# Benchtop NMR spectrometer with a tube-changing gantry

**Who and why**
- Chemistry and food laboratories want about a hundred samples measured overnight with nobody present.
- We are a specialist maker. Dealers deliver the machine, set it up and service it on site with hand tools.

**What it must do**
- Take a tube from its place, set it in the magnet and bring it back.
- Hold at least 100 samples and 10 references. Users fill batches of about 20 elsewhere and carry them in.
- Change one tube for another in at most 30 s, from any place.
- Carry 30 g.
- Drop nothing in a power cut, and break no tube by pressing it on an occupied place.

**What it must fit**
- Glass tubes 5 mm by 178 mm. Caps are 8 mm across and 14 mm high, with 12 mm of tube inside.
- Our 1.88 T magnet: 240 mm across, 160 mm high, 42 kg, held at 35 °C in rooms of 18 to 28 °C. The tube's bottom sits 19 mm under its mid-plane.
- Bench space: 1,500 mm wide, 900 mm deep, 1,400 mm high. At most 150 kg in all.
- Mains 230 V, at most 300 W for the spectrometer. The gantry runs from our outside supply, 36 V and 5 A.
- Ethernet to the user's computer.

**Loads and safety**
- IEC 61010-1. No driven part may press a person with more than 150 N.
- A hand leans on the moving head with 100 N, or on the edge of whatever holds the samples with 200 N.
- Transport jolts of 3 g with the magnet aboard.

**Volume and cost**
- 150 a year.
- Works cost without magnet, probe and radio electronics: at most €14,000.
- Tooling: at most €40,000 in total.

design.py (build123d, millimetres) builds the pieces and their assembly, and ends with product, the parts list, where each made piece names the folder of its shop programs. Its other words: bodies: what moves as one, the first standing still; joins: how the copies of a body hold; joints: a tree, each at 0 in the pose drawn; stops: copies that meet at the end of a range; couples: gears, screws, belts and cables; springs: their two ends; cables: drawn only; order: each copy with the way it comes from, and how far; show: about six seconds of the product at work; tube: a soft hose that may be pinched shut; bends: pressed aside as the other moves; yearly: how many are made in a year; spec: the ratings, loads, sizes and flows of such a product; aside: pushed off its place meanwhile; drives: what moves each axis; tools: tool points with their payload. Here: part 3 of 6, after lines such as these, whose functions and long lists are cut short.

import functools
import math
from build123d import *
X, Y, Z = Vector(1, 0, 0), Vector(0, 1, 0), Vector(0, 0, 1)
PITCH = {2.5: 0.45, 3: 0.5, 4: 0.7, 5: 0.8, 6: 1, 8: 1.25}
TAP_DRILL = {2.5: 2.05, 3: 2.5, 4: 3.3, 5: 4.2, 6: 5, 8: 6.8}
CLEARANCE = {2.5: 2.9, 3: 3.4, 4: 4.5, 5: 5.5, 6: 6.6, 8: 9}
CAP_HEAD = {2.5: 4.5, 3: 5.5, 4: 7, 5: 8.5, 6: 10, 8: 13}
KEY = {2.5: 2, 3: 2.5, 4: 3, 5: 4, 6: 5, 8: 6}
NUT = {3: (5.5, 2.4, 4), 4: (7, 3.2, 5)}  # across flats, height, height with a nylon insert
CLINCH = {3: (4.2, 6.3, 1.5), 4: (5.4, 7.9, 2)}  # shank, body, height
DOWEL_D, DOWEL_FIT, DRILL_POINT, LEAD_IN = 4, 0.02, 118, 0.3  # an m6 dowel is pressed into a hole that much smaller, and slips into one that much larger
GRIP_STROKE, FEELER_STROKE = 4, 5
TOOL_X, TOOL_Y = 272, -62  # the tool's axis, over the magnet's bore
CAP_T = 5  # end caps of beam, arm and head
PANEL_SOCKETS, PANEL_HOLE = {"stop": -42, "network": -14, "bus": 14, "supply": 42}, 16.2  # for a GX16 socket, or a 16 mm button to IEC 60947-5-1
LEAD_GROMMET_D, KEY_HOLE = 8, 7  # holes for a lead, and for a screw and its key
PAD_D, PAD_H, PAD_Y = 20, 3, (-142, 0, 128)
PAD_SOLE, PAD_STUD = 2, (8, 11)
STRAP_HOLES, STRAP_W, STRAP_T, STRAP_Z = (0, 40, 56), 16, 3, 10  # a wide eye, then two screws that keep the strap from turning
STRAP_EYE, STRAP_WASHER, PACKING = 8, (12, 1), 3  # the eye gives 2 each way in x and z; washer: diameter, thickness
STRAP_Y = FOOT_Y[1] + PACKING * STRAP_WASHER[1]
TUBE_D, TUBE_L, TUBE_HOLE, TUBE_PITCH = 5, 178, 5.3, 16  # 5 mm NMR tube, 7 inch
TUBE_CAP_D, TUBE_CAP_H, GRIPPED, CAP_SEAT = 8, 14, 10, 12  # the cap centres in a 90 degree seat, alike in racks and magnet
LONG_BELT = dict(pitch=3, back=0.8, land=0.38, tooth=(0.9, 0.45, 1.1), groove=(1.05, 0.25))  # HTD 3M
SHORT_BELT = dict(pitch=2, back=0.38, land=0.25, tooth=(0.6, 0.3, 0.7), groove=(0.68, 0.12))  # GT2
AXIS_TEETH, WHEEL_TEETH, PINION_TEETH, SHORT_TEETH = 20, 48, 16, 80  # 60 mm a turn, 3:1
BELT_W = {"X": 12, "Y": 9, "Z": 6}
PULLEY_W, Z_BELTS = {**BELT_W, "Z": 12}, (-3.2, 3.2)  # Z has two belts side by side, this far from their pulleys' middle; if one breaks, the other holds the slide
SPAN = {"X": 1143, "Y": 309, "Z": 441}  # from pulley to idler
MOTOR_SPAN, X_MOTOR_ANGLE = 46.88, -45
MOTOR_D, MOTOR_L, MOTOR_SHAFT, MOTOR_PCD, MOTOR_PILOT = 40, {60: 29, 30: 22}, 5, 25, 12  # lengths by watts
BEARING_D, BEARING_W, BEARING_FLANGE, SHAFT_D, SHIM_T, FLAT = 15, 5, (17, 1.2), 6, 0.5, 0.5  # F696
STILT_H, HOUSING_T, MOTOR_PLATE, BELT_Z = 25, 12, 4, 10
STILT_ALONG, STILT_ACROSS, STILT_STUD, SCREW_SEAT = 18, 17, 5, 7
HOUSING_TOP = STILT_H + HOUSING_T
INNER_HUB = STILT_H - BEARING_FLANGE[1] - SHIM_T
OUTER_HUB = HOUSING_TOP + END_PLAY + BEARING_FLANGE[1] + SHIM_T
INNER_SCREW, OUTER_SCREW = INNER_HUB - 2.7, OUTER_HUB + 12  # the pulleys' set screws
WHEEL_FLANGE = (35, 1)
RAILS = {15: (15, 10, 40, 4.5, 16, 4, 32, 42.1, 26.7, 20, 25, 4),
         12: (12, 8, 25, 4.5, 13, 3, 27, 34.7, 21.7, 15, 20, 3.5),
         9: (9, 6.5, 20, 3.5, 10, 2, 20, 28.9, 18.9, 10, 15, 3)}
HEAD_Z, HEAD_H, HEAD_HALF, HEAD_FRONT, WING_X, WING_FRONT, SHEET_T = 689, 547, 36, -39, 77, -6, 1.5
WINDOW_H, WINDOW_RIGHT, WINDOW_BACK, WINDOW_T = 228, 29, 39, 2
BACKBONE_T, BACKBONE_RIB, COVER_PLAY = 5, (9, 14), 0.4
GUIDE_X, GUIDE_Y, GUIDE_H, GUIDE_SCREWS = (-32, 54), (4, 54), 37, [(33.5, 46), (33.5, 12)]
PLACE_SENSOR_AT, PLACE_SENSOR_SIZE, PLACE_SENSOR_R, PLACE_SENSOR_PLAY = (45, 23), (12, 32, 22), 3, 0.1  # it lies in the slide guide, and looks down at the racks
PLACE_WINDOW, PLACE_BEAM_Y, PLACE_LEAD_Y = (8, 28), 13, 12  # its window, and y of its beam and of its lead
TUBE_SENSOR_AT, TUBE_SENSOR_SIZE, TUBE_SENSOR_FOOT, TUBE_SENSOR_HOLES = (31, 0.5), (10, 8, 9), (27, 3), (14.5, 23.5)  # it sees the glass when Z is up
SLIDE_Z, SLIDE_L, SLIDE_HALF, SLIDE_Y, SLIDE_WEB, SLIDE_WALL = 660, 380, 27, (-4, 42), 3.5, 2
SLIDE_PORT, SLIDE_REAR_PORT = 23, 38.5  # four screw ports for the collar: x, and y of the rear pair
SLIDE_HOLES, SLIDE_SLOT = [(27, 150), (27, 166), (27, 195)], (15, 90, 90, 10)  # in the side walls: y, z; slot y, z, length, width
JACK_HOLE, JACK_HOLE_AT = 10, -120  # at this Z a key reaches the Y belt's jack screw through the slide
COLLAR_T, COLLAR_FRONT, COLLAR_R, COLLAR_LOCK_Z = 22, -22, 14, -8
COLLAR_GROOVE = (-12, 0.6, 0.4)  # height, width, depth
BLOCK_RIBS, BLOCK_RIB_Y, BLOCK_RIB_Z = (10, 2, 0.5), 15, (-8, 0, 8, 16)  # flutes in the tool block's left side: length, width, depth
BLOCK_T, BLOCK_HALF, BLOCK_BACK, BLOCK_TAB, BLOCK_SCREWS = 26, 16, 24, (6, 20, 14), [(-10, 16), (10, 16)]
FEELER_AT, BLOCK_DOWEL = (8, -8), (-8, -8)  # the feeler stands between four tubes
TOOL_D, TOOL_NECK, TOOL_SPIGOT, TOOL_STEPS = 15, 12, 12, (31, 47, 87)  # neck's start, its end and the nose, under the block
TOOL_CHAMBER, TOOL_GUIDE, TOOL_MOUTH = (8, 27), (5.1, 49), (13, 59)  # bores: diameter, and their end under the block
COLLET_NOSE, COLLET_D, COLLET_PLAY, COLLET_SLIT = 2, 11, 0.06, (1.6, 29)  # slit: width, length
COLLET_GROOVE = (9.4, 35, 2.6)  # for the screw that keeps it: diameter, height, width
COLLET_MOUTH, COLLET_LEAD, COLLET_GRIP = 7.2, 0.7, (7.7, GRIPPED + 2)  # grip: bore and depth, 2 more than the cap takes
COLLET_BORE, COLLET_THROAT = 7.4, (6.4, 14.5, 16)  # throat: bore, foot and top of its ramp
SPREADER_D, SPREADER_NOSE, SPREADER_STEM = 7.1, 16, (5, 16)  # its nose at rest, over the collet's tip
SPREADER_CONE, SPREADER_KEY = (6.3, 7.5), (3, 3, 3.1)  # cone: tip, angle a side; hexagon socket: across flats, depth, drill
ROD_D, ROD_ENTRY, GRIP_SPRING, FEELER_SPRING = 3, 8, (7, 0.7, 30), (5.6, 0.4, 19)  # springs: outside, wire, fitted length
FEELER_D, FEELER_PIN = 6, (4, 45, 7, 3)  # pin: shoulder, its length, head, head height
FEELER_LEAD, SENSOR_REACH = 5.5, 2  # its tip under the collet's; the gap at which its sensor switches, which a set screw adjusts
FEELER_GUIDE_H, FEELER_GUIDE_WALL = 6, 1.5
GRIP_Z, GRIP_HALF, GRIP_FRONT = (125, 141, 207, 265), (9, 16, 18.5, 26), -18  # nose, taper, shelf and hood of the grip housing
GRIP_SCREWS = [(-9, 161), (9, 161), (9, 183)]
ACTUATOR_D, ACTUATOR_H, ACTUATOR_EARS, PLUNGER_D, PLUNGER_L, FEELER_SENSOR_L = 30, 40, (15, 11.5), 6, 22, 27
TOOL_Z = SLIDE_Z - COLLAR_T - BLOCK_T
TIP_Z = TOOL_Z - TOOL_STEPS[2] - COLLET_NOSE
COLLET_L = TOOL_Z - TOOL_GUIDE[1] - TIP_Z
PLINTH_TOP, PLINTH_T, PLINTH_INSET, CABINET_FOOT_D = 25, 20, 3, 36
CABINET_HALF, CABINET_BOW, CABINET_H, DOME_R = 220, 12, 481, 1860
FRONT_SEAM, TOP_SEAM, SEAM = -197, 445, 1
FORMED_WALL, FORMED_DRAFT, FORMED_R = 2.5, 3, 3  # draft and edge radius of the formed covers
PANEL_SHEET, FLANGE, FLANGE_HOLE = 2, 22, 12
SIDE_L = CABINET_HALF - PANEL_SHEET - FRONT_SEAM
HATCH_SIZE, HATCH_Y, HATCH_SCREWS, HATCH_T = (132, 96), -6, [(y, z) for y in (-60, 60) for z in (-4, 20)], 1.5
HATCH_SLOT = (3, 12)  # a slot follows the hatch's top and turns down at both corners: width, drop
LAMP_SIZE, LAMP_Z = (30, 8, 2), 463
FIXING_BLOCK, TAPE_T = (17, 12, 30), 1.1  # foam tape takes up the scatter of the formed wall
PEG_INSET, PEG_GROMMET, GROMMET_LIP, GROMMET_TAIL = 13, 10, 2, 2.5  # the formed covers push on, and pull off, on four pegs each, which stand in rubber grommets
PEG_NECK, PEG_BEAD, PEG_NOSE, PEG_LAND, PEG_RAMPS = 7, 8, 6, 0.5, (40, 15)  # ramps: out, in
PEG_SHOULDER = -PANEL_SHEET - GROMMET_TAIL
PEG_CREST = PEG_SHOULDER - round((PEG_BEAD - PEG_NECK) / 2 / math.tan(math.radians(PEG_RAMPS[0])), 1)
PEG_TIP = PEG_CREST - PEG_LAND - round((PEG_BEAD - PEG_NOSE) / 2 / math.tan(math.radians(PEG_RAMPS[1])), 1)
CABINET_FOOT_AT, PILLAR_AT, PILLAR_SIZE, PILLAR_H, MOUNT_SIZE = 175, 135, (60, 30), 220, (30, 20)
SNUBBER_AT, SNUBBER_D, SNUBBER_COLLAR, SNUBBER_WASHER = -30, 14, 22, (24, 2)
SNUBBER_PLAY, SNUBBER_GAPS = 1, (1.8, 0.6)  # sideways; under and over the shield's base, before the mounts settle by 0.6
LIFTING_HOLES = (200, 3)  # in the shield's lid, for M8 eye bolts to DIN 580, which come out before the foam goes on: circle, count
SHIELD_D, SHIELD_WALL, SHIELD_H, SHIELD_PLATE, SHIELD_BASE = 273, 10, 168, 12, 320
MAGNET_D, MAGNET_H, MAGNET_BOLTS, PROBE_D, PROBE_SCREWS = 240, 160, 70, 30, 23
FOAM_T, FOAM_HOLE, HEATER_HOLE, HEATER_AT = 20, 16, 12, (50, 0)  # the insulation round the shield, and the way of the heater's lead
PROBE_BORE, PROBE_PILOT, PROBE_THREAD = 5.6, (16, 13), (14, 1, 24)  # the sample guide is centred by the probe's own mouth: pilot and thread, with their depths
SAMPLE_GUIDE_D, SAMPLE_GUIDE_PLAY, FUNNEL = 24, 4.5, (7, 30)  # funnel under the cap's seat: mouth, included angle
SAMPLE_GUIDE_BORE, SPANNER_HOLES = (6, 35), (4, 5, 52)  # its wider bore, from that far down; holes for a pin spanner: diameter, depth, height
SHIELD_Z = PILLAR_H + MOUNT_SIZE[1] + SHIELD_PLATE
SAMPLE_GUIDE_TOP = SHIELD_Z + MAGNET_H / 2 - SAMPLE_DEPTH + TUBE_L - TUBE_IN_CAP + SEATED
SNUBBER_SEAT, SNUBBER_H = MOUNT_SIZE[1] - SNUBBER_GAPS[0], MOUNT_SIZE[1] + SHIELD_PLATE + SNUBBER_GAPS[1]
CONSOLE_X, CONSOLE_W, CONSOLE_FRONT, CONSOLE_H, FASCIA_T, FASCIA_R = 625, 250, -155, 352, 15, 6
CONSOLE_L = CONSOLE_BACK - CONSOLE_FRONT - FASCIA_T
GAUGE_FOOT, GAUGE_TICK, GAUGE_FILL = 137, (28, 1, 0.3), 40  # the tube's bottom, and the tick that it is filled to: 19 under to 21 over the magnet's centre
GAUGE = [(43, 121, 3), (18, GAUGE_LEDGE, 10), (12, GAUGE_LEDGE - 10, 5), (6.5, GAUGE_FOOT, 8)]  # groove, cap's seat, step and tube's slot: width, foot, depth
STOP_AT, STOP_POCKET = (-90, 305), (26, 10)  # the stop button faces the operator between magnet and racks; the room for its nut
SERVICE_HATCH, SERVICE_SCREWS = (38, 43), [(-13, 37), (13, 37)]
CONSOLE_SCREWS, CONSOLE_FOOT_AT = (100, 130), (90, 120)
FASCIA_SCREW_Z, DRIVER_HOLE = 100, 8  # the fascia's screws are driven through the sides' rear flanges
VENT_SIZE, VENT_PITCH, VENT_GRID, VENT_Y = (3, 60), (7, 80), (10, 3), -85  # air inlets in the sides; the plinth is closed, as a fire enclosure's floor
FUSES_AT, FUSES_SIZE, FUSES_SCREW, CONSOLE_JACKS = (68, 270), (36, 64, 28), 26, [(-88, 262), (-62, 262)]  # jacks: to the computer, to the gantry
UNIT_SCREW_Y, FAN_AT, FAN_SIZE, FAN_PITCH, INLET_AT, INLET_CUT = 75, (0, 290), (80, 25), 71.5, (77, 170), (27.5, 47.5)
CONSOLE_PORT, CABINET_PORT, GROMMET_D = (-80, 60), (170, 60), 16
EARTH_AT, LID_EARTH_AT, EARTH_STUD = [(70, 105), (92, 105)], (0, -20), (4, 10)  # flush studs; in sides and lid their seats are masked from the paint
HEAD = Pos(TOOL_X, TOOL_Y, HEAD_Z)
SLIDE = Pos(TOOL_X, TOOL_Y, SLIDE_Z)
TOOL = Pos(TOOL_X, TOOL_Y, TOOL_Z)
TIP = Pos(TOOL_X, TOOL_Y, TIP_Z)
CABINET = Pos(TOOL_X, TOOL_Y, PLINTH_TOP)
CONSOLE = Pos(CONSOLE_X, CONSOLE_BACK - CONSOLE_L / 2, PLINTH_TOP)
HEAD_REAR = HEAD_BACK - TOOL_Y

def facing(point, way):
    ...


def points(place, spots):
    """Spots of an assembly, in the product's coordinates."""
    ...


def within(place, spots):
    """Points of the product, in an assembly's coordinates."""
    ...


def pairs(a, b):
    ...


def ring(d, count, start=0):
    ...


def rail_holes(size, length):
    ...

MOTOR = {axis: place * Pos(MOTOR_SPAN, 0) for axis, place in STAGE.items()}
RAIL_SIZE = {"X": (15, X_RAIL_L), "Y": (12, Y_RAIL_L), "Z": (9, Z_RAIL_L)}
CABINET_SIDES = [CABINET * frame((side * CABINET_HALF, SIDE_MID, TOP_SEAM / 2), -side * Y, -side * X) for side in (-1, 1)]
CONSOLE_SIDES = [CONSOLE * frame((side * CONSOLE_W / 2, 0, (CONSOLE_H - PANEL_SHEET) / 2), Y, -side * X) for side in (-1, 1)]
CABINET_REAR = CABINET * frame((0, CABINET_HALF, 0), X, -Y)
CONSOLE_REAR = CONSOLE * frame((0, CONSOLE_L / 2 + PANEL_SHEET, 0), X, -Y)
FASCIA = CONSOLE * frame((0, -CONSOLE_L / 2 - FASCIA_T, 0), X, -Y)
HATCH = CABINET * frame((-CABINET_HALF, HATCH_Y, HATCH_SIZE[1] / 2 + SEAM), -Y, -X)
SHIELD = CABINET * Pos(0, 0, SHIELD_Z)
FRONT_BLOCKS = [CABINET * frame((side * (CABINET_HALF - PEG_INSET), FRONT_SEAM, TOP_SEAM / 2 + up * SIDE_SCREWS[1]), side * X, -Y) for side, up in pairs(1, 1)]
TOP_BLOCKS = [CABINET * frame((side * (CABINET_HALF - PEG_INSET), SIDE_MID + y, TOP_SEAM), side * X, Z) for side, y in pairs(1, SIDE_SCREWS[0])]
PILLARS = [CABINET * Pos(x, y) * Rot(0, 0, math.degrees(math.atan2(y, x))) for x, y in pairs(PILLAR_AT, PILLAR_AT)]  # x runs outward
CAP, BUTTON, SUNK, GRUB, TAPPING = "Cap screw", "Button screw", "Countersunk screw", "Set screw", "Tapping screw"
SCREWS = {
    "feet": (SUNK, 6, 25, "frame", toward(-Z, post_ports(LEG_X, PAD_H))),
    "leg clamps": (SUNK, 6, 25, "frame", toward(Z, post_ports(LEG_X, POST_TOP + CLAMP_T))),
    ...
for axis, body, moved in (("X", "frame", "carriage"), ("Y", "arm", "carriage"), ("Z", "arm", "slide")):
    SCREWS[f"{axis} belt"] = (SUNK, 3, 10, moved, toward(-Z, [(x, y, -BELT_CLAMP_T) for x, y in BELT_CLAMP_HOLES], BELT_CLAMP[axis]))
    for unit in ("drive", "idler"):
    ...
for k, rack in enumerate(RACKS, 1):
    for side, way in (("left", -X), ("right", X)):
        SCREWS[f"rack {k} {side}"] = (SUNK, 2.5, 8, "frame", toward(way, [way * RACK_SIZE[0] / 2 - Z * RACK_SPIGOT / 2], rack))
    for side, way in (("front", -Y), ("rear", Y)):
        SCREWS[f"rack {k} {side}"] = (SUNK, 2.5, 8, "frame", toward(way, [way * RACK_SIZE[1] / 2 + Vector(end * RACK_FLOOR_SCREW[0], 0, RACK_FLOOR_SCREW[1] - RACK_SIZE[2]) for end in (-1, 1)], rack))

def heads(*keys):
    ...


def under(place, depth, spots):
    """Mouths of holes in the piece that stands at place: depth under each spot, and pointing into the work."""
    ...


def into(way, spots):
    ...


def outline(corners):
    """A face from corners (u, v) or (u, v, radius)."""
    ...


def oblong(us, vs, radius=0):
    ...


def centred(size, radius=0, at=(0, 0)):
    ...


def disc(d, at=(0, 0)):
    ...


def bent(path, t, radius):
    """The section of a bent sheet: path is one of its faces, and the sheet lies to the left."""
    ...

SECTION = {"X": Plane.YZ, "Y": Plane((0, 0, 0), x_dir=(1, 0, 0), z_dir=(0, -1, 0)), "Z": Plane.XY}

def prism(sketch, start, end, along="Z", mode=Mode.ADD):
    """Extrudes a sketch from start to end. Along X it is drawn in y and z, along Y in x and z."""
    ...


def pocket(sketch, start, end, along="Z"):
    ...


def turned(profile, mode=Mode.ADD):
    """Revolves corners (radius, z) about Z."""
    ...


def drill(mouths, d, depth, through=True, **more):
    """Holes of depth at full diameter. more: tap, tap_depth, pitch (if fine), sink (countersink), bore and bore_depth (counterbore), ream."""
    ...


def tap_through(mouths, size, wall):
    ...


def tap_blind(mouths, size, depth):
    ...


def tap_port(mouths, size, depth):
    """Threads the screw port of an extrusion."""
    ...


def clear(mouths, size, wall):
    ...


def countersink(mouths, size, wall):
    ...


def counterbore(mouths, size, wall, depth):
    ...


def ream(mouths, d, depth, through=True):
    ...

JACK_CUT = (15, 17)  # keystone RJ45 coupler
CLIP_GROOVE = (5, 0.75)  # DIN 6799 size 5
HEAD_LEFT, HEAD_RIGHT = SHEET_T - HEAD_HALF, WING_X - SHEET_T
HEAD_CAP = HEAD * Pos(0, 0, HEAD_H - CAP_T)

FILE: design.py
def make_head_cover():
    path = [(-HEAD_HALF, HEAD_REAR), (-HEAD_HALF, HEAD_FRONT), (HEAD_HALF, HEAD_FRONT), (HEAD_HALF, WING_FRONT), (WING_X, WING_FRONT), (WING_X, HEAD_REAR)]
    with BuildPart() as cover:
        prism(bent(path, SHEET_T, SHEET_T), 0, HEAD_H)
        pocket(oblong((-HEAD_HALF, WINDOW_RIGHT), (HEAD_FRONT, WINDOW_BACK)), 0, WINDOW_H)
        clear(under(HEAD, 0, heads("head cover")), 3, SHEET_T)
    return cover.part


def make_window():
    front = HEAD_FRONT + SHEET_T
    with BuildPart() as window:
        prism(bent([(HEAD_LEFT, HEAD_REAR - BACKBONE_RIB[1] - 0.5), (HEAD_LEFT, front), (HEAD_HALF - 2 * SHEET_T, front)], WINDOW_T, WINDOW_T), 0, WINDOW_H + 10)
    return window.part


def make_head_cap():
    left, right, front, step, wing = HEAD_LEFT + COVER_PLAY, HEAD_RIGHT - COVER_PLAY, HEAD_FRONT + SHEET_T + COVER_PLAY, HEAD_HALF - SHEET_T - COVER_PLAY, WING_FRONT + SHEET_T + COVER_PLAY
    with BuildPart() as cap:
        prism(outline([(left, HEAD_REAR), (left, front, 2), (step, front, 2), (step, wing, 3), (right, wing, 2), (right, HEAD_REAR)]), 0, CAP_T)
        countersink(under(HEAD_CAP, 0, heads("head cap")), 3, CAP_T)
    return cap.part


def make_head_floor():
    left, right, wing, notch = HEAD_LEFT + COVER_PLAY, HEAD_RIGHT - COVER_PLAY, WING_FRONT + SHEET_T + COVER_PLAY, SLIDE_Y[1] + 0.6
    with BuildPart() as floor:
        prism(outline([(left, HEAD_REAR), (left, notch + 0.4), (SLIDE_HALF + 1.5, notch, 1), (SLIDE_HALF + 1.5, wing, 1), (right, wing, 2), (right, HEAD_REAR)]), 0, CAP_T)
        countersink(under(HEAD, 0, heads("head floor")), 3, CAP_T)
        countersink(under(HEAD, 0, heads("Z jack")), 4, CAP_T)
        tap_through(into(Z, [(x, y, 0) for x, y in GUIDE_SCREWS]), 4, CAP_T)
        tap_through(under(HEAD, TUBE_SENSOR_FOOT[1], heads("tube sensor")), 3, CAP_T)
        drill(into(Z, [(PLACE_SENSOR_AT[0], PLACE_LEAD_Y, 0)]), LEAD_GROMMET_D, CAP_T)
    return floor.part


PLACE_POCKET = centred([size + 2 * PLACE_SENSOR_PLAY for size in PLACE_SENSOR_SIZE[:2]], PLACE_SENSOR_R + PLACE_SENSOR_PLAY, PLACE_SENSOR_AT)
PLACE_OPENING = centred(PLACE_WINDOW, 3.5, PLACE_SENSOR_AT)


def make_slide_guide():
    """Steadies the slide where it leaves the head, and holds the place sensor up against the head's floor."""
    (left, right), (front, back), half, notch = GUIDE_X, GUIDE_Y, SLIDE_HALF + 0.4, SLIDE_Y[1] + 0.5
    with BuildPart() as guide:
        prism(outline([(left, back, 1), (left, front, 1), (-half, front, 1), (-half, notch), (half, notch), (half, front, 1), (right, front, 2), (right, back, 2)]), -GUIDE_H, 0)
        for side in (-1, 1):  # corner reliefs
            pocket(disc(8.4, (side * (half - 2.8), notch - 2.8)), -GUIDE_H, 0)
        pocket(PLACE_POCKET, -PLACE_SENSOR_SIZE[2], 0)
        pocket(PLACE_OPENING, -GUIDE_H, 0)
        counterbore(into(Z, [(x, y, -GUIDE_H) for x, y in GUIDE_SCREWS]), 4, GUIDE_H, GUIDE_H + CAP_T - SCREWS["slide guide"][2])
    return guide.part


# ======== Z slide and gripper ========
SLIDE_CABLE_HOLE = (9, 362)  # y, z


def slide_section():
    (front, back), inner, boss = SLIDE_Y, SLIDE_HALF - SLIDE_WALL, (SLIDE_PORT - 3, SLIDE_REAR_PORT - 2.8)
    side = [(SLIDE_HALF, back, 1), (SLIDE_HALF, front, 1), (SLIDE_PORT + front, front, 2), (SLIDE_PORT + front, -front, 2), (inner, -front, 1),
            (inner, boss[1], 0.2), (*boss, 1.5), (boss[0], back - SLIDE_WEB, 0.5)]
    with BuildSketch() as section:
        add(outline(side + [(-x, *rest) for x, *rest in side[::-1]]))
        with Locations(*[(x, y) for x in (-SLIDE_PORT, SLIDE_PORT) for y in (0, SLIDE_REAR_PORT)]):
            Circle(TAP_DRILL[3] / 2, mode=Mode.SUBTRACT)
    return section.sketch


def make_slide():
    y, z, length, width = SLIDE_SLOT
    with BuildPart() as slide:
        prism(slide_section(), 0, SLIDE_L)
        pocket(centred((width, length), width / 2, (y, z)), -SLIDE_HALF, SLIDE_WALL - SLIDE_HALF, "X")
        for side in (-1, 1):
            drill(into(-side * X, [(side * SLIDE_HALF, y, z) for y, z in SLIDE_HOLES]), 4.5, SLIDE_WALL)
        belt_screws = [at for at, _ in under(SLIDE, 0, heads("z spacer"))]
        clear(into(-X, [(SLIDE_HALF, at.Y, at.Z) for at in belt_screws]), 3, SLIDE_WALL)
        drill(into(X, [(-SLIDE_HALF, at.Y, at.Z) for at in belt_screws]), 6, SLIDE_WALL)  # for those screws and their key
        drill(into(-X, [(SLIDE_HALF, *SLIDE_CABLE_HOLE)]), LEAD_GROMMET_D, SLIDE_WALL)
        clear(under(SLIDE, 0, heads("z runners")), 3, SLIDE_WEB)
        drill(under(SLIDE * Pos(0, 0, JACK_HOLE_AT), -RAILS[9][4] - SLIDE_WEB, heads("Y jack")), JACK_HOLE, SLIDE_WEB)
        tap_through(under(SLIDE, 4, heads("grip housing")), 3, SLIDE_WEB)
        tap_port(under(SLIDE, COLLAR_T - 5, heads("collar")) + under(SLIDE, COLLAR_T, heads("collar rear")), 3, 10)
    return slide.part


def collar_outline(inset=0):
    half, front, back = SLIDE_HALF - inset, COLLAR_FRONT + inset, SLIDE_Y[1] - inset
    return outline([(-half, back, 1 - inset), (-half, front, COLLAR_R - inset), (half, front, COLLAR_R - inset), (half, back, 1 - inset)])


def make_collar():
    (pin, _, head, head_h), (groove, width, depth) = FEELER_PIN, COLLAR_GROOVE
    with BuildPart() as collar:
        prism(collar_outline(), -COLLAR_T, 0)
        pocket(collar_outline(-1) - collar_outline(depth), groove - width / 2, groove + width / 2)
        below = lambda spots: into(Z, [(x, y, -COLLAR_T) for x, y in spots])
        drill(below([(0, 0)]), ROD_D + 1, COLLAR_T)
        counterbore(below([(-SLIDE_PORT, 0), (SLIDE_PORT, 0)]), 3, COLLAR_T, 5)
        clear(below(BLOCK_SCREWS) + under(SLIDE, 0, heads("collar rear")), 3, COLLAR_T)
        ream(below([BLOCK_DOWEL]), DOWEL_D + DOWEL_FIT, COLLAR_T)
        drill(below([FEELER_AT]), pin + 0.1, COLLAR_T, bore=head + 1, bore_depth=head_h + FEELER_STROKE)
        tap_through(into(Y, [(x, COLLAR_FRONT, COLLAR_LOCK_Z) for x, _ in (BLOCK_DOWEL, FEELER_AT)]), 3, FEELER_AT[1] - COLLAR_FRONT)
    return collar.part


def make_tool_block():
    width, length, drop = BLOCK_TAB
    with BuildPart() as block:
        prism(oblong((-BLOCK_HALF, BLOCK_HALF), (-BLOCK_HALF, BLOCK_BACK), 2), 0, BLOCK_T)
        prism(oblong((-BLOCK_HALF, width - BLOCK_HALF), (BLOCK_BACK - length, BLOCK_BACK), 2), -drop, 0)
        for z in BLOCK_RIB_Z:
            pocket(centred(BLOCK_RIBS, BLOCK_RIBS[1] / 2, (BLOCK_RIB_Y, z)), -BLOCK_HALF, BLOCK_RIBS[2] - BLOCK_HALF, "X")
        above = lambda spots: into(-Z, [(x, y, BLOCK_T) for x, y in spots])
        ream(above([(0, 0)]), TOOL_SPIGOT, BLOCK_T)
        ream(above([FEELER_AT]), FEELER_PIN[0], BLOCK_T)
        ream(above([BLOCK_DOWEL]), DOWEL_D - DOWEL_FIT, BLOCK_T)
        tap_blind(above(BLOCK_SCREWS), 3, 10)
        tap_through(into(-X, [(BLOCK_HALF, 0, BLOCK_T / 2)]), 4, BLOCK_HALF - TOOL_SPIGOT / 2 + 1)
    return block.part


def tool_body_outside():
    r, neck, spigot, (a, b, nose) = TOOL_D / 2, TOOL_NECK / 2, TOOL_SPIGOT / 2 - 0.01, TOOL_STEPS
    return [(spigot - 0.5, BLOCK_T - 0.5), (spigot, BLOCK_T - 1), (spigot, 0), (r, 0), (r, -a), (neck, -a), (neck, -b), (r, -b), (r, -nose)]


def tool_body_mouth():
    (mouth, step), seat, nose = TOOL_MOUTH, (COLLET_D + COLLET_PLAY) / 2, TOOL_STEPS[2]
    return [(mouth / 2 + LEAD_IN, -nose), (mouth / 2, LEAD_IN - nose), (mouth / 2, -step), (seat + LEAD_IN, -step), (seat, LEAD_IN - step), (seat, -TOOL_GUIDE[1])]


def make_tool_body():
    """The collet is pushed in from the nose, up to the roof, and kept by a set screw; the mouth limits how far its fingers open."""
    (chamber, seat), (guide, roof) = TOOL_CHAMBER, TOOL_GUIDE
    with BuildPart() as body:
        turned(tool_body_outside() + tool_body_mouth() + [(guide / 2, -roof), (guide / 2, -seat), (chamber / 2, -seat), (chamber / 2, BLOCK_T - 0.5)])
        tap_through(into(-Y, within(TOOL, points(TIP, [(0, TOOL_D / 2, COLLET_GROOVE[1])]))), 2.5, (TOOL_D - COLLET_D) / 2 + 0.2)
    return body.part


def collet_outside():
    r, (groove, middle, width) = COLLET_D / 2, COLLET_GROOVE
    low, high = middle - width / 2, middle + width / 2
    return [(r, 0), (r, low), (groove / 2, low), (groove / 2, high), (r, high), (r, COLLET_L - 0.5), (r - 0.5, COLLET_L)]


def collet_inside():
    """From the tip: lead-in, grip (wider inward, so that the bent fingers bed along the cap), throat, ramp."""
    (grip, depth), (throat, foot, top) = COLLET_GRIP, COLLET_THROAT
    return [(COLLET_MOUTH / 2 + COLLET_LEAD, 0), (COLLET_MOUTH / 2, COLLET_LEAD), (grip / 2, depth), (throat / 2, depth), (throat / 2, foot), (COLLET_BORE / 2, top), (COLLET_BORE / 2, COLLET_L)]


def make_collet():
    """Three fingers, drawn unbent. Each presses the cap with 1.8 N, and together they hold 1.1 N without power; the spreader lifts them 0.2 clear of it."""
    width, length = COLLET_SLIT
    with BuildPart() as collet:
        turned(collet_outside() + collet_inside()[::-1])
        slit = SECTION["X"] * centred((width, 2 * length), width / 2)
        for k in range(3):
            extrude(Rot(0, 0, 120 * k) * slit, amount=TOOL_D, mode=Mode.SUBTRACT)
    return collet.part


def spreader_outside():
    r, (tip, angle), (stem, length) = SPREADER_D / 2, SPREADER_CONE, SPREADER_STEM
    return [(tip / 2, SPREADER_NOSE), (r, SPREADER_NOSE + (r - tip / 2) / math.tan(math.radians(angle))), (r, COLLET_L),
            (stem / 2, COLLET_L), (stem / 2, COLLET_L + length - LEAD_IN), (stem / 2 - LEAD_IN, COLLET_L + length)]


SPREADER_TOP = COLLET_L + SPREADER_STEM[1]


def make_spreader():
    """Its origin is the collet's tip. Its stroke ends with the fingers' throat still on its cone, so they help the spring to draw it back against the tool's roof.
    A key in its nose screws it onto the rod, and then the rod into the plunger."""
    across, depth, pilot = SPREADER_KEY
    with BuildPart() as spreader:
        turned([(0, SPREADER_NOSE), *spreader_outside(), (0, SPREADER_TOP)])
        tap_blind(into(-Z, [(0, 0, SPREADER_TOP)]), ROD_D, ROD_ENTRY + 1.5)
        drill(into(Z, [(0, 0, SPREADER_NOSE)]), pilot, depth + 1.5, False)
        pocket(Rot(0, 0, 30) * hexagon(across), SPREADER_NOSE, SPREADER_NOSE + depth)
    return spreader.part


PLUNGER_Z, PLUNGER_PIN = SLIDE_Z + GRIP_Z[2] - PLUNGER_L, (2, 14)  # a pin through housing and plunger holds it at rest while the rod is screwed in, and so sets the stroke
ROD_Z = TIP_Z + SPREADER_TOP - ROD_ENTRY
ROD_L, ROD_THREADS, ROD_HOLE = PLUNGER_Z + ROD_ENTRY - ROD_Z, (56, 10), (1.2, 80)  # the cross hole holds it while nut and spreader go on


def make_push_rod():
    with BuildPart() as rod:
        prism(disc(ROD_D), 0, ROD_L)
        pocket(disc(ROD_HOLE[0], (0, ROD_HOLE[1])), -ROD_D, ROD_D, "X")
    return rod.part


def spring(outside, wire, length):
    with BuildPart() as coil:
        prism(disc(outside) - disc(outside - 2 * wire), 0, length)
    return coil.part


def make_grip_spring():
    return spring(*GRIP_SPRING)


def make_feeler_spring():
    return spring(*FEELER_SPRING)


FEELER_L = TOOL_Z + BLOCK_T - FEELER_PIN[1] - TIP_Z + FEELER_LEAD


def feeler_outside():
    r = FEELER_D / 2
    return [(r - 0.5, 0), (r, 0.5), (r, FEELER_L)]


def make_feeler():
    """It lands on the rack or the sample guide, and its sensor stops Z with the cap on its seat, 1.5 before the feeler's own stop; the cap can slip 2 deeper into the collet."""
    with BuildPart() as feeler:
        turned([(0, 0), *feeler_outside(), (0, FEELER_L)])
        tap_blind(into(-Z, [(0, 0, FEELER_L)]), 3, 8)
    return feeler.part


def make_feeler_guide():
    """Bonded on the tool's nose, it takes a knock on the feeler, and passes between the neighbouring caps."""
    bore, eye, reach = TOOL_D + 0.3, FEELER_D + 0.6, Vector(*FEELER_AT)
    lean = math.degrees(math.acos((bore - eye) / 2 / reach.length))
    normals = [reach.normalized().rotate(Axis.Z, side * lean) for side in (-1, 1)]
    big, small = bore / 2 + FEELER_GUIDE_WALL, eye / 2 + FEELER_GUIDE_WALL
    with BuildPart() as guide:
        prism(disc(2 * big) + disc(2 * small, FEELER_AT) + outline([tuple(spot)[:2] for spot in (normals[0] * big, reach + normals[0] * small, reach + normals[1] * small, normals[1] * big)]), 0, FEELER_GUIDE_H)
        pocket(disc(bore) + disc(eye, FEELER_AT) + disc(4, tuple(reach.normalized() * bore / 2)[:2]), 0, FEELER_GUIDE_H)
    return guide.part

def make_grip_housing():
    (foot, waist, shelf, top), (nose, narrow, wide, hood), back = GRIP_Z, GRIP_HALF, SLIDE_Y[1] - SLIDE_WEB
    side = [(nose, foot, 3), (nose, waist, 1), (narrow, waist, 2), (wide, shelf)]
    with BuildPart() as housing:
        prism(outline(side + [(-x, *rest) for x, *rest in side[::-1]]), GRIP_FRONT, back, "Y")
        pocket(oblong((10, back - 4), (foot, shelf - 12), 3), -hood, hood, "X")  # lightening
        pocket(oblong((10, back), (foot - 1, waist + 8)), -hood, hood, "X")
        prism(outline([(wide - 1, shelf - 8), (hood, shelf, 2), (hood, top, 2), (-hood, top, 2), (-hood, shelf, 2), (1 - wide, shelf - 8)]), GRIP_FRONT, GRIP_FRONT + 2, "Y")
        for sign in (-1, 1):
            prism(oblong((sign * (hood - 2), sign * hood), (GRIP_FRONT, SLIDE_Y[0] - 1)), shelf + 2, top - 2)
        pocket(disc(ROD_D + 1), foot, shelf)
        pocket(disc(7), shelf - PLUNGER_L - GRIP_STROKE, shelf)  # its floor stops the plunger
        pocket(disc(PLUNGER_PIN[0] + 0.2, (0, shelf - PLUNGER_L + PLUNGER_PIN[1])), GRIP_FRONT, 0, "Y")
        pocket(disc(4, FEELER_AT), foot, shelf)  # for the feeler's lead, which leaves by the slot
        pocket(centred((16, 4), at=(FEELER_AT[0] + 8, FEELER_AT[1])), shelf - 30, shelf)
        for spot in GRIP_SCREWS:
            pocket(disc(CLEARANCE[3], spot), GRIP_FRONT, back, "Y")
            pocket(disc(CAP_HEAD[3] + 0.7, spot), GRIP_FRONT, back - 4, "Y")
        for at, _ in under(SLIDE, 0, heads("actuator")):
            pocket(disc(2.3, (at.X, at.Y)), shelf - 10, shelf)
    return housing.part


# ======== Cabinets ========
BOW_R = (CABINET_HALF ** 2 + CABINET_BOW ** 2) / (2 * CABINET_BOW)
BOW_CENTRE = BOW_R - CABINET_HALF - CABINET_BOW
DRAFT = math.tan(math.radians(FORMED_DRAFT))


def arched(half, foot, crown, radius, corner):
    """A rectangle whose upper side is an arc."""
    shoulder = crown - radius + math.sqrt(radius ** 2 - half ** 2)
    face = Face(Wire([Edge.make_line((-half, shoulder), (-half, foot)), Edge.make_line((-half, foot), (half, foot)), Edge.make_line((half, foot), (half, shoulder)),
                      Edge.make_three_point_arc((half, shoulder), (0, crown), (-half, shoulder))]))
    return face.fillet_2d(corner, face.vertices())


def front_body(inset, past=0):
    """The bowed front as a solid, inset from its outer face. past: how far it runs on behind its rim."""
    rim, crown = FRONT_SEAM - SEAM, CABINET_H - DOME_R + math.sqrt(DOME_R ** 2 - FRONT_SEAM ** 2)
    with BuildPart() as body:
        ends = [(rim + past, inset - past * DRAFT), (rim - 50, inset + 50 * DRAFT)]
        loft([Pos(0, y) * (SECTION["Y"] * arched(CABINET_HALF - i, 0.5 + i, crown - i, DOME_R - i, 9 - i)) for y, i in ends], ruled=True)
        prism(Pos(0, BOW_CENTRE) * Face(Wire.make_circle(BOW_R - inset)), -10, CABINET_H, mode=Mode.INTERSECT)
        fillet(body.faces().sort_by(Axis.Y)[0].edges(), FORMED_R + FORMED_WALL - inset)
    return body.part


def make_cabinet_front():
    outer, room = front_body(0), front_body(FORMED_WALL, 5)
    with BuildPart() as front:
        add(outer)
        add(room, mode=Mode.SUBTRACT)
        drill(into(Y, [(0, -CABINET_HALF - CABINET_BOW, LAMP_Z)]), 5, FORMED_WALL + 0.5)
    return front.part


def top_body(inset, past=0):
    rim = TOP_SEAM + SEAM
    with BuildPart() as body:
        ends = [(rim - past, inset - past * DRAFT), (rim + 45, inset + 45 * DRAFT)]
        loft([Pos(0, 0, z) * oblong((i - CABINET_HALF, CABINET_HALF - i), (FRONT_SEAM + i, CABINET_HALF - i), 9 - i) for z, i in ends], ruled=True)
        with Locations((0, 0, CABINET_H - DOME_R)):
            Sphere(DOME_R - inset, rotation=(0, 90, 0), mode=Mode.INTERSECT)
        fillet(body.faces().sort_by(Axis.Z)[-1].edges(), FORMED_R + FORMED_WALL - inset)
    return body.part


def make_cabinet_top():
    outer, room = top_body(0), top_body(FORMED_WALL, 5)
    with BuildPart() as top:
        add(outer)
        add(room, mode=Mode.SUBTRACT)
        drill(into(-Z, [(0, 0, CABINET_H)]), SAMPLE_GUIDE_D + 2 * SAMPLE_GUIDE_PLAY, FORMED_WALL + 0.5)
    return top.part


BLOCK_FACE = PEG_INSET - FORMED_WALL + SEAM * DRAFT - TAPE_T


def fixing_block_section():
    """One face leans with the draft of the cover that it is bonded to."""
    width, height, _ = FIXING_BLOCK
    return outline([(BLOCK_FACE - width, GROMMET_LIP), (BLOCK_FACE - GROMMET_LIP * DRAFT, GROMMET_LIP), (BLOCK_FACE - height * DRAFT, height), (BLOCK_FACE - width, height)])


def make_fixing_block():
    with BuildPart() as block:
        prism(fixing_block_section(), -FIXING_BLOCK[2] / 2, FIXING_BLOCK[2] / 2, "Y")
        tap_through(into(Z, [(0, 0, GROMMET_LIP)]), 3, FIXING_BLOCK[1] - GROMMET_LIP)
    return block.part


def cover_peg_outside():
    return [(PEG_NOSE / 2, PEG_TIP), (PEG_BEAD / 2, PEG_CREST - PEG_LAND), (PEG_BEAD / 2, PEG_CREST), (PEG_NECK / 2, PEG_SHOULDER), (PEG_NECK / 2, GROMMET_LIP)]


def make_cover_peg():
    """Only the grommet gives: the bead squeezes its wall by a third as it passes, with about 20 N, and then holds it against the block."""
    with BuildPart() as peg:
        turned([(CLEARANCE[3] / 2, PEG_TIP), *cover_peg_outside(), (CLEARANCE[3] / 2, GROMMET_LIP)])
    return peg.part


def side_panel(place, length, height, holes):
    """A tray with four flanges. holes: mouths in the product, and their diameter."""
    t, x, y = PANEL_SHEET, length / 2, height / 2
    prism(bent([(-x, FLANGE), (-x, 0), (x, 0), (x, FLANGE)], t, t), 2 * t + 0.5 - y, y - 2 * t - 0.5, "Y")
    prism(bent([(-y, FLANGE), (-y, 0), (y, 0), (y, FLANGE)], t, t), 2 * t + 0.5 - x, x - 2 * t - 0.5, "X")
    for mouths, d in holes:
        drill([(at, way) for at, way in under(place, 0, mouths) if at.Z < FLANGE], d, t)


def beyond(key, grip):
    """Where the screws come out of what they hold."""
    return [head * Pos(0, 0, -grip) for head in heads(key)]


CABINET_HOLES = [(beyond("cabinet sides", PLINTH_T) + beyond("cabinet rear", PANEL_SHEET), CLINCH[4][0]), (FRONT_BLOCKS + TOP_BLOCKS, PEG_GROMMET)]


def make_cabinet_left():
    middle, (slot, drop) = within(CABINET_SIDES[0], [HATCH.position])[0], HATCH_SLOT
    half, top = HATCH_SIZE[0] / 2, HATCH_SIZE[1] / 2
    brow = [(half, top - drop, slot / 3), (half + slot, top - drop, slot / 3), (half + slot, top + slot, 5 + slot)]
    with BuildPart() as side:
        side_panel(CABINET_SIDES[0], SIDE_L, TOP_SEAM, [*CABINET_HOLES, (beyond("hatch", HATCH_T), CLINCH[3][0])])
        pocket(centred((HATCH_SIZE[0] - 28, HATCH_SIZE[1] - 28), 5, (middle.X, middle.Y)), 0, PANEL_SHEET)
        pocket(Pos(middle.X, middle.Y) * outline([(half, top, 5), *brow, *[(-u, *rest) for u, *rest in brow[::-1]], (-half, top, 5)]), 0, PANEL_SHEET)
    return side.part


def make_cabinet_right():
    with BuildPart() as side:
        side_panel(CABINET_SIDES[1], SIDE_L, TOP_SEAM, CABINET_HOLES)
    return side.part


def make_console_side():
    """The right one is the left one upside down, so top and bottom flange are alike."""
    height, nuts = CONSOLE_H - PANEL_SHEET, beyond("console sides", PLINTH_T) + beyond("console rear", PANEL_SHEET) + beyond("console lid", PANEL_SHEET)
    earths = [CONSOLE_SIDES[0] * facing((0, end * height / 2, FLANGE_HOLE), end * Y) for end in (-1, 1)]
    with BuildPart() as side:
        side_panel(CONSOLE_SIDES[0], CONSOLE_L, height,
                   [(nuts, CLINCH[4][0]), (heads("fascia"), CLEARANCE[4]), (beyond("fascia", PANEL_SHEET - CONSOLE_L), DRIVER_HOLE), (earths, EARTH_STUD[0])])
        with BuildSketch():
            with Locations((VENT_Y, 0)), GridLocations(*VENT_PITCH, *VENT_GRID):
                SlotOverall(*VENT_SIZE[::-1], rotation=90)
        extrude(amount=PANEL_SHEET, mode=Mode.SUBTRACT)
    return side.part


def make_cabinet_rear():
    with BuildPart() as rear:
        prism(oblong((-CABINET_HALF, CABINET_HALF), (0, TOP_SEAM), 3), 0, PANEL_SHEET)
        pocket(disc(GROMMET_D, CABINET_PORT), 0, PANEL_SHEET)
        clear(under(CABINET_REAR, 0, heads("cabinet rear")), 4, PANEL_SHEET)
    return rear.part


def make_hatch():
    with BuildPart() as hatch:
        prism(centred(HATCH_SIZE, 5), 0, HATCH_T)
        clear(under(HATCH, 0, heads("hatch")), 3, HATCH_T)
    return hatch.part


CABINET_FEET = [CABINET * Pos(x, y, -PLINTH_T) for x, y in pairs(CABINET_FOOT_AT, CABINET_FOOT_AT)]
CONSOLE_FEET = [CONSOLE * Pos(x, y, -PLINTH_T) for x, y in pairs(*CONSOLE_FOOT_AT)]


def strap_screws(middle, half):
    return [head for head in heads("straps") if abs(head.position.X - middle) < half]


def make_cabinet_plinth():
    half = CABINET_HALF - PLINTH_INSET
    with BuildPart() as plinth:
        prism(Rot(0, 0, 180) * arched(half, -half, half + CABINET_BOW, BOW_R, 6), -PLINTH_T, 0)
        for k in range(4):  # lightening
            pocket(Rot(0, 0, 90 * k) * outline([(0, 22, 6), (105, 127, 6), (105, 185, 6), (-105, 185, 6), (-105, 127, 6)]), -PLINTH_T, 0)
        tap_through(into(Z, within(CABINET, [foot.position for foot in CABINET_FEET])), 8, PLINTH_T)
        countersink(under(CABINET, 0, heads("pillars")), 8, PLINTH_T)
        countersink(under(CABINET, 0, heads("cabinet sides")), 4, PLINTH_T)
        tap_blind(under(CABINET, STRAP_T, strap_screws(TOOL_X, half)), 4, 11)
    return plinth.part


def make_console_plinth():
    half, front = CONSOLE_W / 2 - PLINTH_INSET, PLINTH_INSET - CONSOLE_L / 2 - FASCIA_T
    with BuildPart() as plinth:
        prism(oblong((-half, half), (front, STRAP_Y - CONSOLE.position.Y), 4), -PLINTH_T, 0)
        tap_through(into(Z, within(CONSOLE, [foot.position for foot in CONSOLE_FEET])), 8, PLINTH_T)
        countersink(under(CONSOLE, 0, heads("units", "console sides")), 4, PLINTH_T)
        tap_blind(under(CONSOLE, STRAP_T, strap_screws(CONSOLE_X, half)), 4, 11)
        tap_blind(under(CONSOLE, STRAP_T + STRAP_WASHER[1], heads("strap eyes")[1:2]), 4, 14)
    return plinth.part


SERVICE_RECESS, SERVICE_OPENING = centred((SERVICE_HATCH[0] + 2, 2 * SERVICE_HATCH[1] + 2), 5), centred((26, 20), 4, (0, 18))


def gauge_outline(width, foot):
    return oblong((-width / 2, width / 2), (foot, CONSOLE_H + width), width / 2 if width > 20 else min(width / 2, 4))


def make_fascia():
    """The console's front. Its groove is the gauge on which a capped tube's depth and fill are checked."""
    half = CONSOLE_W / 2
    with BuildPart() as fascia:
        prism(outline([(-half, -FASCIA_T), (half, -FASCIA_T), (half, 0, FASCIA_R), (-half, 0, FASCIA_R)]), 0.5, CONSOLE_H, "Y")
        for width, foot, depth in GAUGE:
            pocket(gauge_outline(width, foot), -depth, 0)
        pocket(centred(GAUGE_TICK, GAUGE_TICK[1] / 2, (0, GAUGE_FOOT + GAUGE_FILL)), -GAUGE[0][2] - GAUGE_TICK[2], 0)
        pocket(disc(PANEL_HOLE, STOP_AT), -FASCIA_T, 0)
        pocket(disc(STOP_POCKET[0], STOP_AT), -FASCIA_T, STOP_POCKET[1] - FASCIA_T)
        pocket(SERVICE_RECESS, -HATCH_T, 0)
        pocket(SERVICE_OPENING, -FASCIA_T, 0)
        tap_blind(under(FASCIA, HATCH_T, heads("service hatch")), 3, 8)
        tap_blind(under(FASCIA, PANEL_SHEET, heads("fascia")), 4, 9.5)
    return fascia.part


def make_service_hatch():
    with BuildPart() as hatch:
        prism(oblong((-SERVICE_HATCH[0] / 2, SERVICE_HATCH[0] / 2), (1, SERVICE_HATCH[1]), 4), -HATCH_T, 0)
        clear(under(FASCIA, 0, heads("service hatch")), 3, HATCH_T)
    return hatch.part


CONSOLE_LID = CONSOLE * Pos(0, 0, CONSOLE_H - PANEL_SHEET)


def make_console_lid():
    with BuildPart() as lid:
        prism(oblong((-CONSOLE_W / 2, CONSOLE_W / 2), (0.3 - CONSOLE_L / 2, CONSOLE_L / 2 + PANEL_SHEET), 2), 0, PANEL_SHEET)
        clear(under(CONSOLE_LID, 0, heads("console lid")), 4, PANEL_SHEET)
        drill(into(Z, [(*LID_EARTH_AT, 0)]), EARTH_STUD[0], PANEL_SHEET)
    return lid.part


def make_console_rear():
    with BuildPart() as rear:
        prism(oblong((-CONSOLE_W / 2, CONSOLE_W / 2), (0, CONSOLE_H - PANEL_SHEET - 0.3), 2), 0, PANEL_SHEET)
        for y in range(-32, 33, 8):  # the fan's grille
            pocket(centred((2 * round(math.sqrt(38 ** 2 - y ** 2)), 5), 2.5, (FAN_AT[0], FAN_AT[1] + y)), 0, PANEL_SHEET)
        pocket(centred(INLET_CUT, 1, INLET_AT), 0, PANEL_SHEET)  # IEC 60320 C14 inlet with switch and fuse
        pocket(disc(GROMMET_D, CONSOLE_PORT), 0, PANEL_SHEET)
        pocket(disc(PANEL_HOLE, STOP_AT), 0, PANEL_SHEET)
        for spot in CONSOLE_JACKS:
            pocket(centred(JACK_CUT, at=spot), 0, PANEL_SHEET)
        clear(under(CONSOLE_REAR, 0, heads("console rear", "fan", "fuses")), 4, PANEL_SHEET)
        drill(into(Z, [(*spot, 0) for spot in EARTH_AT]), EARTH_STUD[0], PANEL_SHEET)
    return rear.part


def make_pillar():
    """It carries a mount and a snubber, and its ends are milled square. A quarter of a 3 g jolt bends it by 0.2, and pulls its two screws with 4 kN each."""
    with BuildPart() as pillar:
        prism(centred(PILLAR_SIZE, at=(SNUBBER_AT / 2, 0)), 0, PILLAR_H)
        for z, way in ((0, Z), (PILLAR_H, -Z)):
            tap_blind(into(way, [(x, 0, z) for x in (0, SNUBBER_AT)]), 8, 18)
    return pillar.part


def snubber_outside():
    r = SNUBBER_D / 2
    return [(r - 0.5, SNUBBER_H), (r, SNUBBER_H - 1), (r, SNUBBER_SEAT), (SNUBBER_COLLAR / 2, SNUBBER_SEAT), (SNUBBER_COLLAR / 2, 0)]


def make_snubber():
    """Its pin stops the shield's base sideways, its collar downward and its washer upward. It is centred in the base's hole before its screw is tightened."""
    with BuildPart() as snubber:
        turned([(CLEARANCE[8] / 2, SNUBBER_H), *snubber_outside(), (CLEARANCE[8] / 2, 0)])
    return snubber.part


def make_shield_base():
    with BuildPart() as base:
        prism(centred((SHIELD_BASE, SHIELD_BASE), 25), -SHIELD_PLATE, 0)
        pocket(disc(PROBE_D + 1) + disc(HEATER_HOLE, HEATER_AT), -SHIELD_PLATE, 0)
        clear(under(SHIELD, 0, heads("mounts", "magnet")), 8, SHIELD_PLATE)
        clear(under(SHIELD, 0, heads("shield base")), 5, SHIELD_PLATE)
        drill(under(SHIELD, SNUBBER_GAPS[1] + SNUBBER_WASHER[1], heads("snubbers")), SNUBBER_D + 2 * SNUBBER_PLAY, SHIELD_PLATE)
        tap_through(under(SHIELD, 4, heads("probe")), 4, SHIELD_PLATE)
    return base.part


def make_shield_tube():
    with BuildPart() as tube:
        prism(disc(SHIELD_D) - disc(SHIELD_D - 2 * SHIELD_WALL), 0, SHIELD_H)
        tap_blind(under(SHIELD, SHIELD_PLATE, heads("shield base", "shield lid")), 5, 10)
    return tube.part


SHIELD_LID, SHIELD_TOP = SHIELD * Pos(0, 0, SHIELD_H), SHIELD_H + SHIELD_PLATE
GUIDE_WAY = disc(SAMPLE_GUIDE_D + 3)  # neither lid nor insulation touches the sample guide


def make_shield_lid():
    with BuildPart() as lid:
        prism(disc(SHIELD_D + 12) - GUIDE_WAY, 0, SHIELD_PLATE)
        clear(under(SHIELD_LID, 0, heads("shield lid")), 5, SHIELD_PLATE)
        tap_through(into(-Z, [(x, y, SHIELD_PLATE) for x, y in ring(*LIFTING_HOLES, 90)]), 8, SHIELD_PLATE)
    return lid.part


def head_rooms(key):
    return [disc(FOAM_HOLE, (at.X, at.Y)) for at, _ in under(SHIELD, 0, heads(key))]


def make_insulation_floor():
    """The foam box loses 1 W a kelvin: at 35 C the magnet takes 7 to 17 W in a room of 28 to 18 C."""
    notch = oblong(((SNUBBER_AT - PILLAR_SIZE[0]) / 2 - 2, PILLAR_SIZE[0]), (-PILLAR_SIZE[1] / 2 - 2, PILLAR_SIZE[1] / 2 + 2), 2)
    rooms = [disc(2 * PROBE_SCREWS + 16), disc(FOAM_HOLE, HEATER_AT), *(CABINET.inverse() * pillar * notch for pillar in PILLARS)]
    with BuildPart() as foam:
        prism(centred((SHIELD_BASE, SHIELD_BASE)) - (rooms + head_rooms("magnet") + head_rooms("shield base")), 0, FOAM_T)
    return foam.part


def make_insulation_side():
    """Each overlaps the end of the next."""
    with BuildPart() as foam:
        prism(oblong((-SHIELD_BASE / 2, SHIELD_BASE / 2 + FOAM_T), (-SHIELD_PLATE - FOAM_T, SHIELD_TOP)), 0, FOAM_T)
    return foam.part


def make_insulation_top():
    side = SHIELD_BASE + 2 * FOAM_T
    with BuildPart() as foam:
        prism(centred((side, side)) - [GUIDE_WAY, *head_rooms("shield lid")], 0, FOAM_T)
    return foam.part


SAMPLE_GUIDE = SHIELD * Pos(0, 0, MAGNET_H)
SAMPLE_GUIDE_H, SAMPLE_GUIDE_FOOT, SAMPLE_GUIDE_PILOT = SAMPLE_GUIDE_TOP - SHIELD_Z - MAGNET_H, 2 - PROBE_THREAD[2], PROBE_PILOT[1] - 3


def funnel_wall():
    foot = SAMPLE_GUIDE_H - (CAP_SEAT - FUNNEL[0]) / 2
    return [(CAP_SEAT / 2, SAMPLE_GUIDE_H), (FUNNEL[0] / 2, foot), (TUBE_HOLE / 2, foot - (FUNNEL[0] - TUBE_HOLE) / 2 / math.tan(math.radians(FUNNEL[1] / 2)))]


def sample_guide_outside():
    r, pilot, screw, foot, step = SAMPLE_GUIDE_D / 2, PROBE_PILOT[0] / 2 - 0.02, PROBE_THREAD[0] / 2, SAMPLE_GUIDE_FOOT, -SAMPLE_GUIDE_PILOT
    return [(screw - 0.7, foot), (screw, foot + 0.7), (screw, step), (pilot - 0.5, step), (pilot, step + 0.5), (pilot, 0), (r, 0), (r, SAMPLE_GUIDE_H - 1), (r - 1, SAMPLE_GUIDE_H)]


def make_sample_guide():
    """It is screwed into the probe's mouth, so the two bores lie within 0.05 of one line; the tube allows 0.45."""
    (bore, close), (d, depth, z) = SAMPLE_GUIDE_BORE, SPANNER_HOLES
    with BuildPart() as guide:
        turned([*sample_guide_outside(), *funnel_wall(), (TUBE_HOLE / 2, SAMPLE_GUIDE_FOOT)])
        drill(into(Z, [(0, 0, SAMPLE_GUIDE_FOOT)]), bore, SAMPLE_GUIDE_H - close - SAMPLE_GUIDE_FOOT, False)
        for side in (-1, 1):
            drill(into(-side * X, [(side * SAMPLE_GUIDE_D / 2, 0, z)]), d, depth, False)
    return guide.part


# ======== Bought pieces ========
def hexagon(across):
    return Face(Wire.make_polygon([(x, y, 0) for x, y in ring(across / math.cos(math.pi / 6), 6, 30)]))


def sleeve(bore, d, start, end):
    with BuildPart() as part:
        prism(disc(d) - disc(bore), start, end)
    return part.part


def thread(male, d, start, end, pitch=None):
    return {"male": male, "d": d, "pitch": pitch or PITCH[d], "from": list(start), "to": list(end)}


@functools.cache
def make_screw(kind, d, length):
    r, tip = d / 2, d * (0.38 if kind == TAPPING else 0.12)
    head = {CAP: lambda: [(r, 0), (CAP_HEAD[d] / 2, 0), (CAP_HEAD[d] / 2, d, 0.1 * d), (0, d)],
            BUTTON: lambda: [(r, 0), (0.95 * d, 0), (0.95 * d, 0.1 * d), (0.7 * d, 0.55 * d, 0.5 * d), (0, 0.55 * d)],
            SUNK: lambda: [(r, -0.62 * d), (1.12 * d, 0), (0, 0)],
            GRUB: lambda: [(r, 0), (0, 0)],
            TAPPING: lambda: [(r, 0), (0.95 * d, 0), (0.95 * d, 0.83 * d, 0.35 * d), (0, 0.83 * d)]}[kind]()
    top = head[-1][1]
    with BuildPart() as screw:
        turned([(0, -length), (r - tip, -length), (r, tip * (2 if kind == TAPPING else 1) - length), *head])
        if kind == TAPPING:
            for size in ((d, 0.2 * d), (0.2 * d, d)):
                pocket(centred(size), top - d / 2, top)
        else:
            pocket(hexagon(KEY[d] if kind == CAP else d * (0.5 if kind == GRUB else 0.63)), top - 0.4 * d, top)
    return screw.part


def make_nut(size, locking=False):
    across, height, collar = NUT[size]
    with BuildPart() as nut:
        prism(hexagon(across), 0, height)
        if locking:
            turned([(0, height), (across / 2 - 0.15, height), (across / 2 - 0.55, collar), (0, collar)])
        pocket(disc(size), 0, 2 * height)
    return nut.part


def make_clinch_nut(size):
    shank, body, height = CLINCH[size]
    with BuildPart() as nut:
        turned([(size / 2, -0.9), (shank / 2, -0.9), (shank / 2, 0), (body / 2, 0), (body / 2, height), (size / 2, height)])
    return nut.part


def make_dowel(length):
    with BuildPart() as dowel:
        prism(disc(DOWEL_D), 0, length)
        chamfer(dowel.edges().filter_by(GeomType.CIRCLE), 0.4)
    return dowel.part


def make_clip():
    with BuildPart() as clip:
        prism(disc(11) - disc(CLIP_GROOVE[0]) - outline([(0, -2.05), (2, -2.05), (6, -3), (6, 3), (2, 2.05), (0, 2.05)]), 0, 0.7)
    return clip.part


def make_pad(d, height):
    with BuildPart() as pad:
        turned([(0, -height), (0.42 * d, -height), (d / 2, 0), (0, 0)])
    return pad.part


def make_levelling_pad():
    (d, length), top = PAD_STUD, PAD_SOLE + PAD_STUD[1]
    with BuildPart() as pad:
        turned([(0, 0), (PAD_D / 2, 0, 0.5), (PAD_D / 2, PAD_SOLE, 0.5), (d / 2, PAD_SOLE), (d / 2, top - 0.8), (d / 2 - 0.8, top), (0, top)])
        pocket(hexagon(4), top - 4, top)
    return pad.part


def make_standoff(length):
    with BuildPart() as standoff:
        prism(hexagon(5.5), 0, length)
        prism(disc(3), -STILT_STUD, 0)
        pocket(disc(3), max(length - 6, 1), length)
    return standoff.part


def rail_section(size, play=0):
    width, height = RAILS[size][:2]
    side = [(width / 2, -play), (width / 2, 0.45 * height), (width / 2 - 1, 0.6 * height), (width / 2, 0.75 * height), (width / 2, height + play)]
    return outline([(y + play, z) for y, z in side] + [(-y - play, z) for y, z in side[::-1]])


def make_rail(axis):
    size, length = RAIL_SIZE[axis]
    with BuildPart() as rail:
        prism(rail_section(size), -length / 2, length / 2, "X")
        drill(into(-Z, [(x, 0, RAILS[size][1]) for x in rail_holes(size, length)]), 3.5, RAILS[size][1], bore=6, bore_depth=RAILS[size][3])
    return rail.part


def make_runner(axis):
    size = RAIL_SIZE[axis][0]
    top, gap, width, length, steel, along, across, depth = RAILS[size][4:]
    with BuildPart() as runner:
        prism(oblong((-width / 2, width / 2), (gap, top)), -steel / 2, steel / 2, "X")
        prism(oblong((0.3 - width / 2, width / 2 - 0.3), (gap, top - 0.4)), -length / 2, length / 2, "X")
        pocket(rail_section(size, 0.1), -length, length, "X")
        for spot in pairs(along / 2, across / 2):
            pocket(disc(3, spot), top - depth, top)
    return runner.part


def make_outer_ring():
    (flange, lip), r = BEARING_FLANGE, BEARING_D / 2
    with BuildPart() as outer:
        turned([(4.5, lip - BEARING_W), (r - 0.2, lip - BEARING_W), (r, lip - BEARING_W + 0.2), (r, 0), (flange / 2, 0), (flange / 2, lip), (4.5, lip)])
    return outer.part


def make_inner_ring():
    return sleeve(SHAFT_D, 8.9, BEARING_FLANGE[1] - BEARING_W, BEARING_FLANGE[1])


def pitch_radius(belt, teeth):
    return teeth * belt["pitch"] / (2 * math.pi)


def pulley(belt, teeth, bore, flange, face, hub, span, screw_z):
    """face: from and to; flange: diameter, thickness; hub: diameter; span: from and to, over all."""
    land, (groove, sunk) = pitch_radius(belt, teeth) - belt["land"], belt["groove"]
    with BuildPart() as wheel:
        prism(disc(2 * land) - [disc(2 * groove, spot) for spot in ring(2 * (land - sunk), teeth)], *face)
        prism(disc(flange[0]), face[0] - flange[1], face[0])
        prism(disc(flange[0]), face[1], face[1] + flange[1])
        prism(disc(hub), face[1] + flange[1], span[1])
        pocket(disc(bore), *span)
        pocket(disc(3, (0, screw_z)), 0, hub, "X")
    return wheel.part


SHORT_FACE, SHORT_BELT_W = (OUTER_HUB + 1, OUTER_HUB + 8), 6
AXIS_HUB, WHEEL_HUB, PINION_HUB, SHORT_PULLEY_L = 14, 16, 13, 15


def make_axis_pulley(axis):
    half = PULLEY_W[axis] / 2 + 0.65
    return pulley(LONG_BELT, AXIS_TEETH, SHAFT_D, (23, 1.2), (BELT_Z - half, BELT_Z + half), AXIS_HUB, (BELT_Z - half - 1.2, INNER_HUB), INNER_SCREW)


def make_wheel_pulley():
    return pulley(SHORT_BELT, WHEEL_TEETH, SHAFT_D, WHEEL_FLANGE, SHORT_FACE, WHEEL_HUB, (OUTER_HUB, OUTER_HUB + SHORT_PULLEY_L), OUTER_SCREW)


def make_motor_pulley():
    return pulley(SHORT_BELT, PINION_TEETH, MOTOR_SHAFT, (13, 1), SHORT_FACE, PINION_HUB, (OUTER_HUB, OUTER_HUB + SHORT_PULLEY_L), OUTER_SCREW)


def toothed_belt(belt, first, second, span, width, middle):
    """A belt round pulleys of first and second teeth, at the origin and at x = span."""
    r1, r2, (root, tip, depth) = pitch_radius(belt, first), pitch_radius(belt, second), belt["tooth"]
    lean = math.asin((r1 - r2) / span)
    wrap, run = r1 * (math.pi / 2 + lean), span * math.cos(lean)
    half = wrap + run + r2 * (math.pi / 2 - lean)

    def at(s, h):
        """The point s along the pitch line from the first pulley's apex, and h outside it."""
        if s < 0 or s > half:
            x, y = at(-s if s < 0 else 2 * half - s, h)
            return x, -y
        angle = min(s, wrap) / r1 + max(s - wrap - run, 0) / r2
        along = min(max(s - wrap, 0) / run, 1)
        r = r1 + (r2 - r1) * along + h
        return span * along - r * math.cos(angle), r * math.sin(angle)

    count, land = round(2 * half / belt["pitch"]), -belt["land"]
    teeth = [at(2 * half * k / count + u, h) for k in range(count) for u, h in ((-root, land), (-tip, land - depth), (tip, land - depth), (root, land))]
    a, b, c, d, e, f = (at(s, belt["back"]) for s in (-wrap, 0, wrap, wrap + run, half, 2 * half - wrap - run))
    back = Wire([Edge.make_three_point_arc(a, b, c), Edge.make_line(c, d), Edge.make_three_point_arc(d, e, f), Edge.make_line(f, a)])
    with BuildPart() as loop:
        extrude(Pos(0, 0, middle - width / 2) * Face(back, [Wire.make_polygon([(x, y, 0) for x, y in teeth])]), amount=width, dir=Z, clean=False)
    return loop.part


def make_long_belt(axis):
    return toothed_belt(LONG_BELT, AXIS_TEETH, AXIS_TEETH, SPAN[axis], BELT_W[axis], BELT_Z)


def make_short_belt():
    return toothed_belt(SHORT_BELT, WHEEL_TEETH, PINION_TEETH, MOTOR_SPAN, SHORT_BELT_W, sum(SHORT_FACE) / 2)


MOTOR_FACE, MOTOR_SOCKET = HOUSING_TOP - MOTOR_PLATE, (4, 8)  # socket: how far it stands out, and its width
MOTOR_WATTS = {"X": 60, "Y": 30, "Z": 30}
MOTOR_CASE = {axis: MOTOR[axis] * Rot(0, 0, turn) for axis, turn in zip("XYZ", (45, 225, 225))}  # x runs to the socket
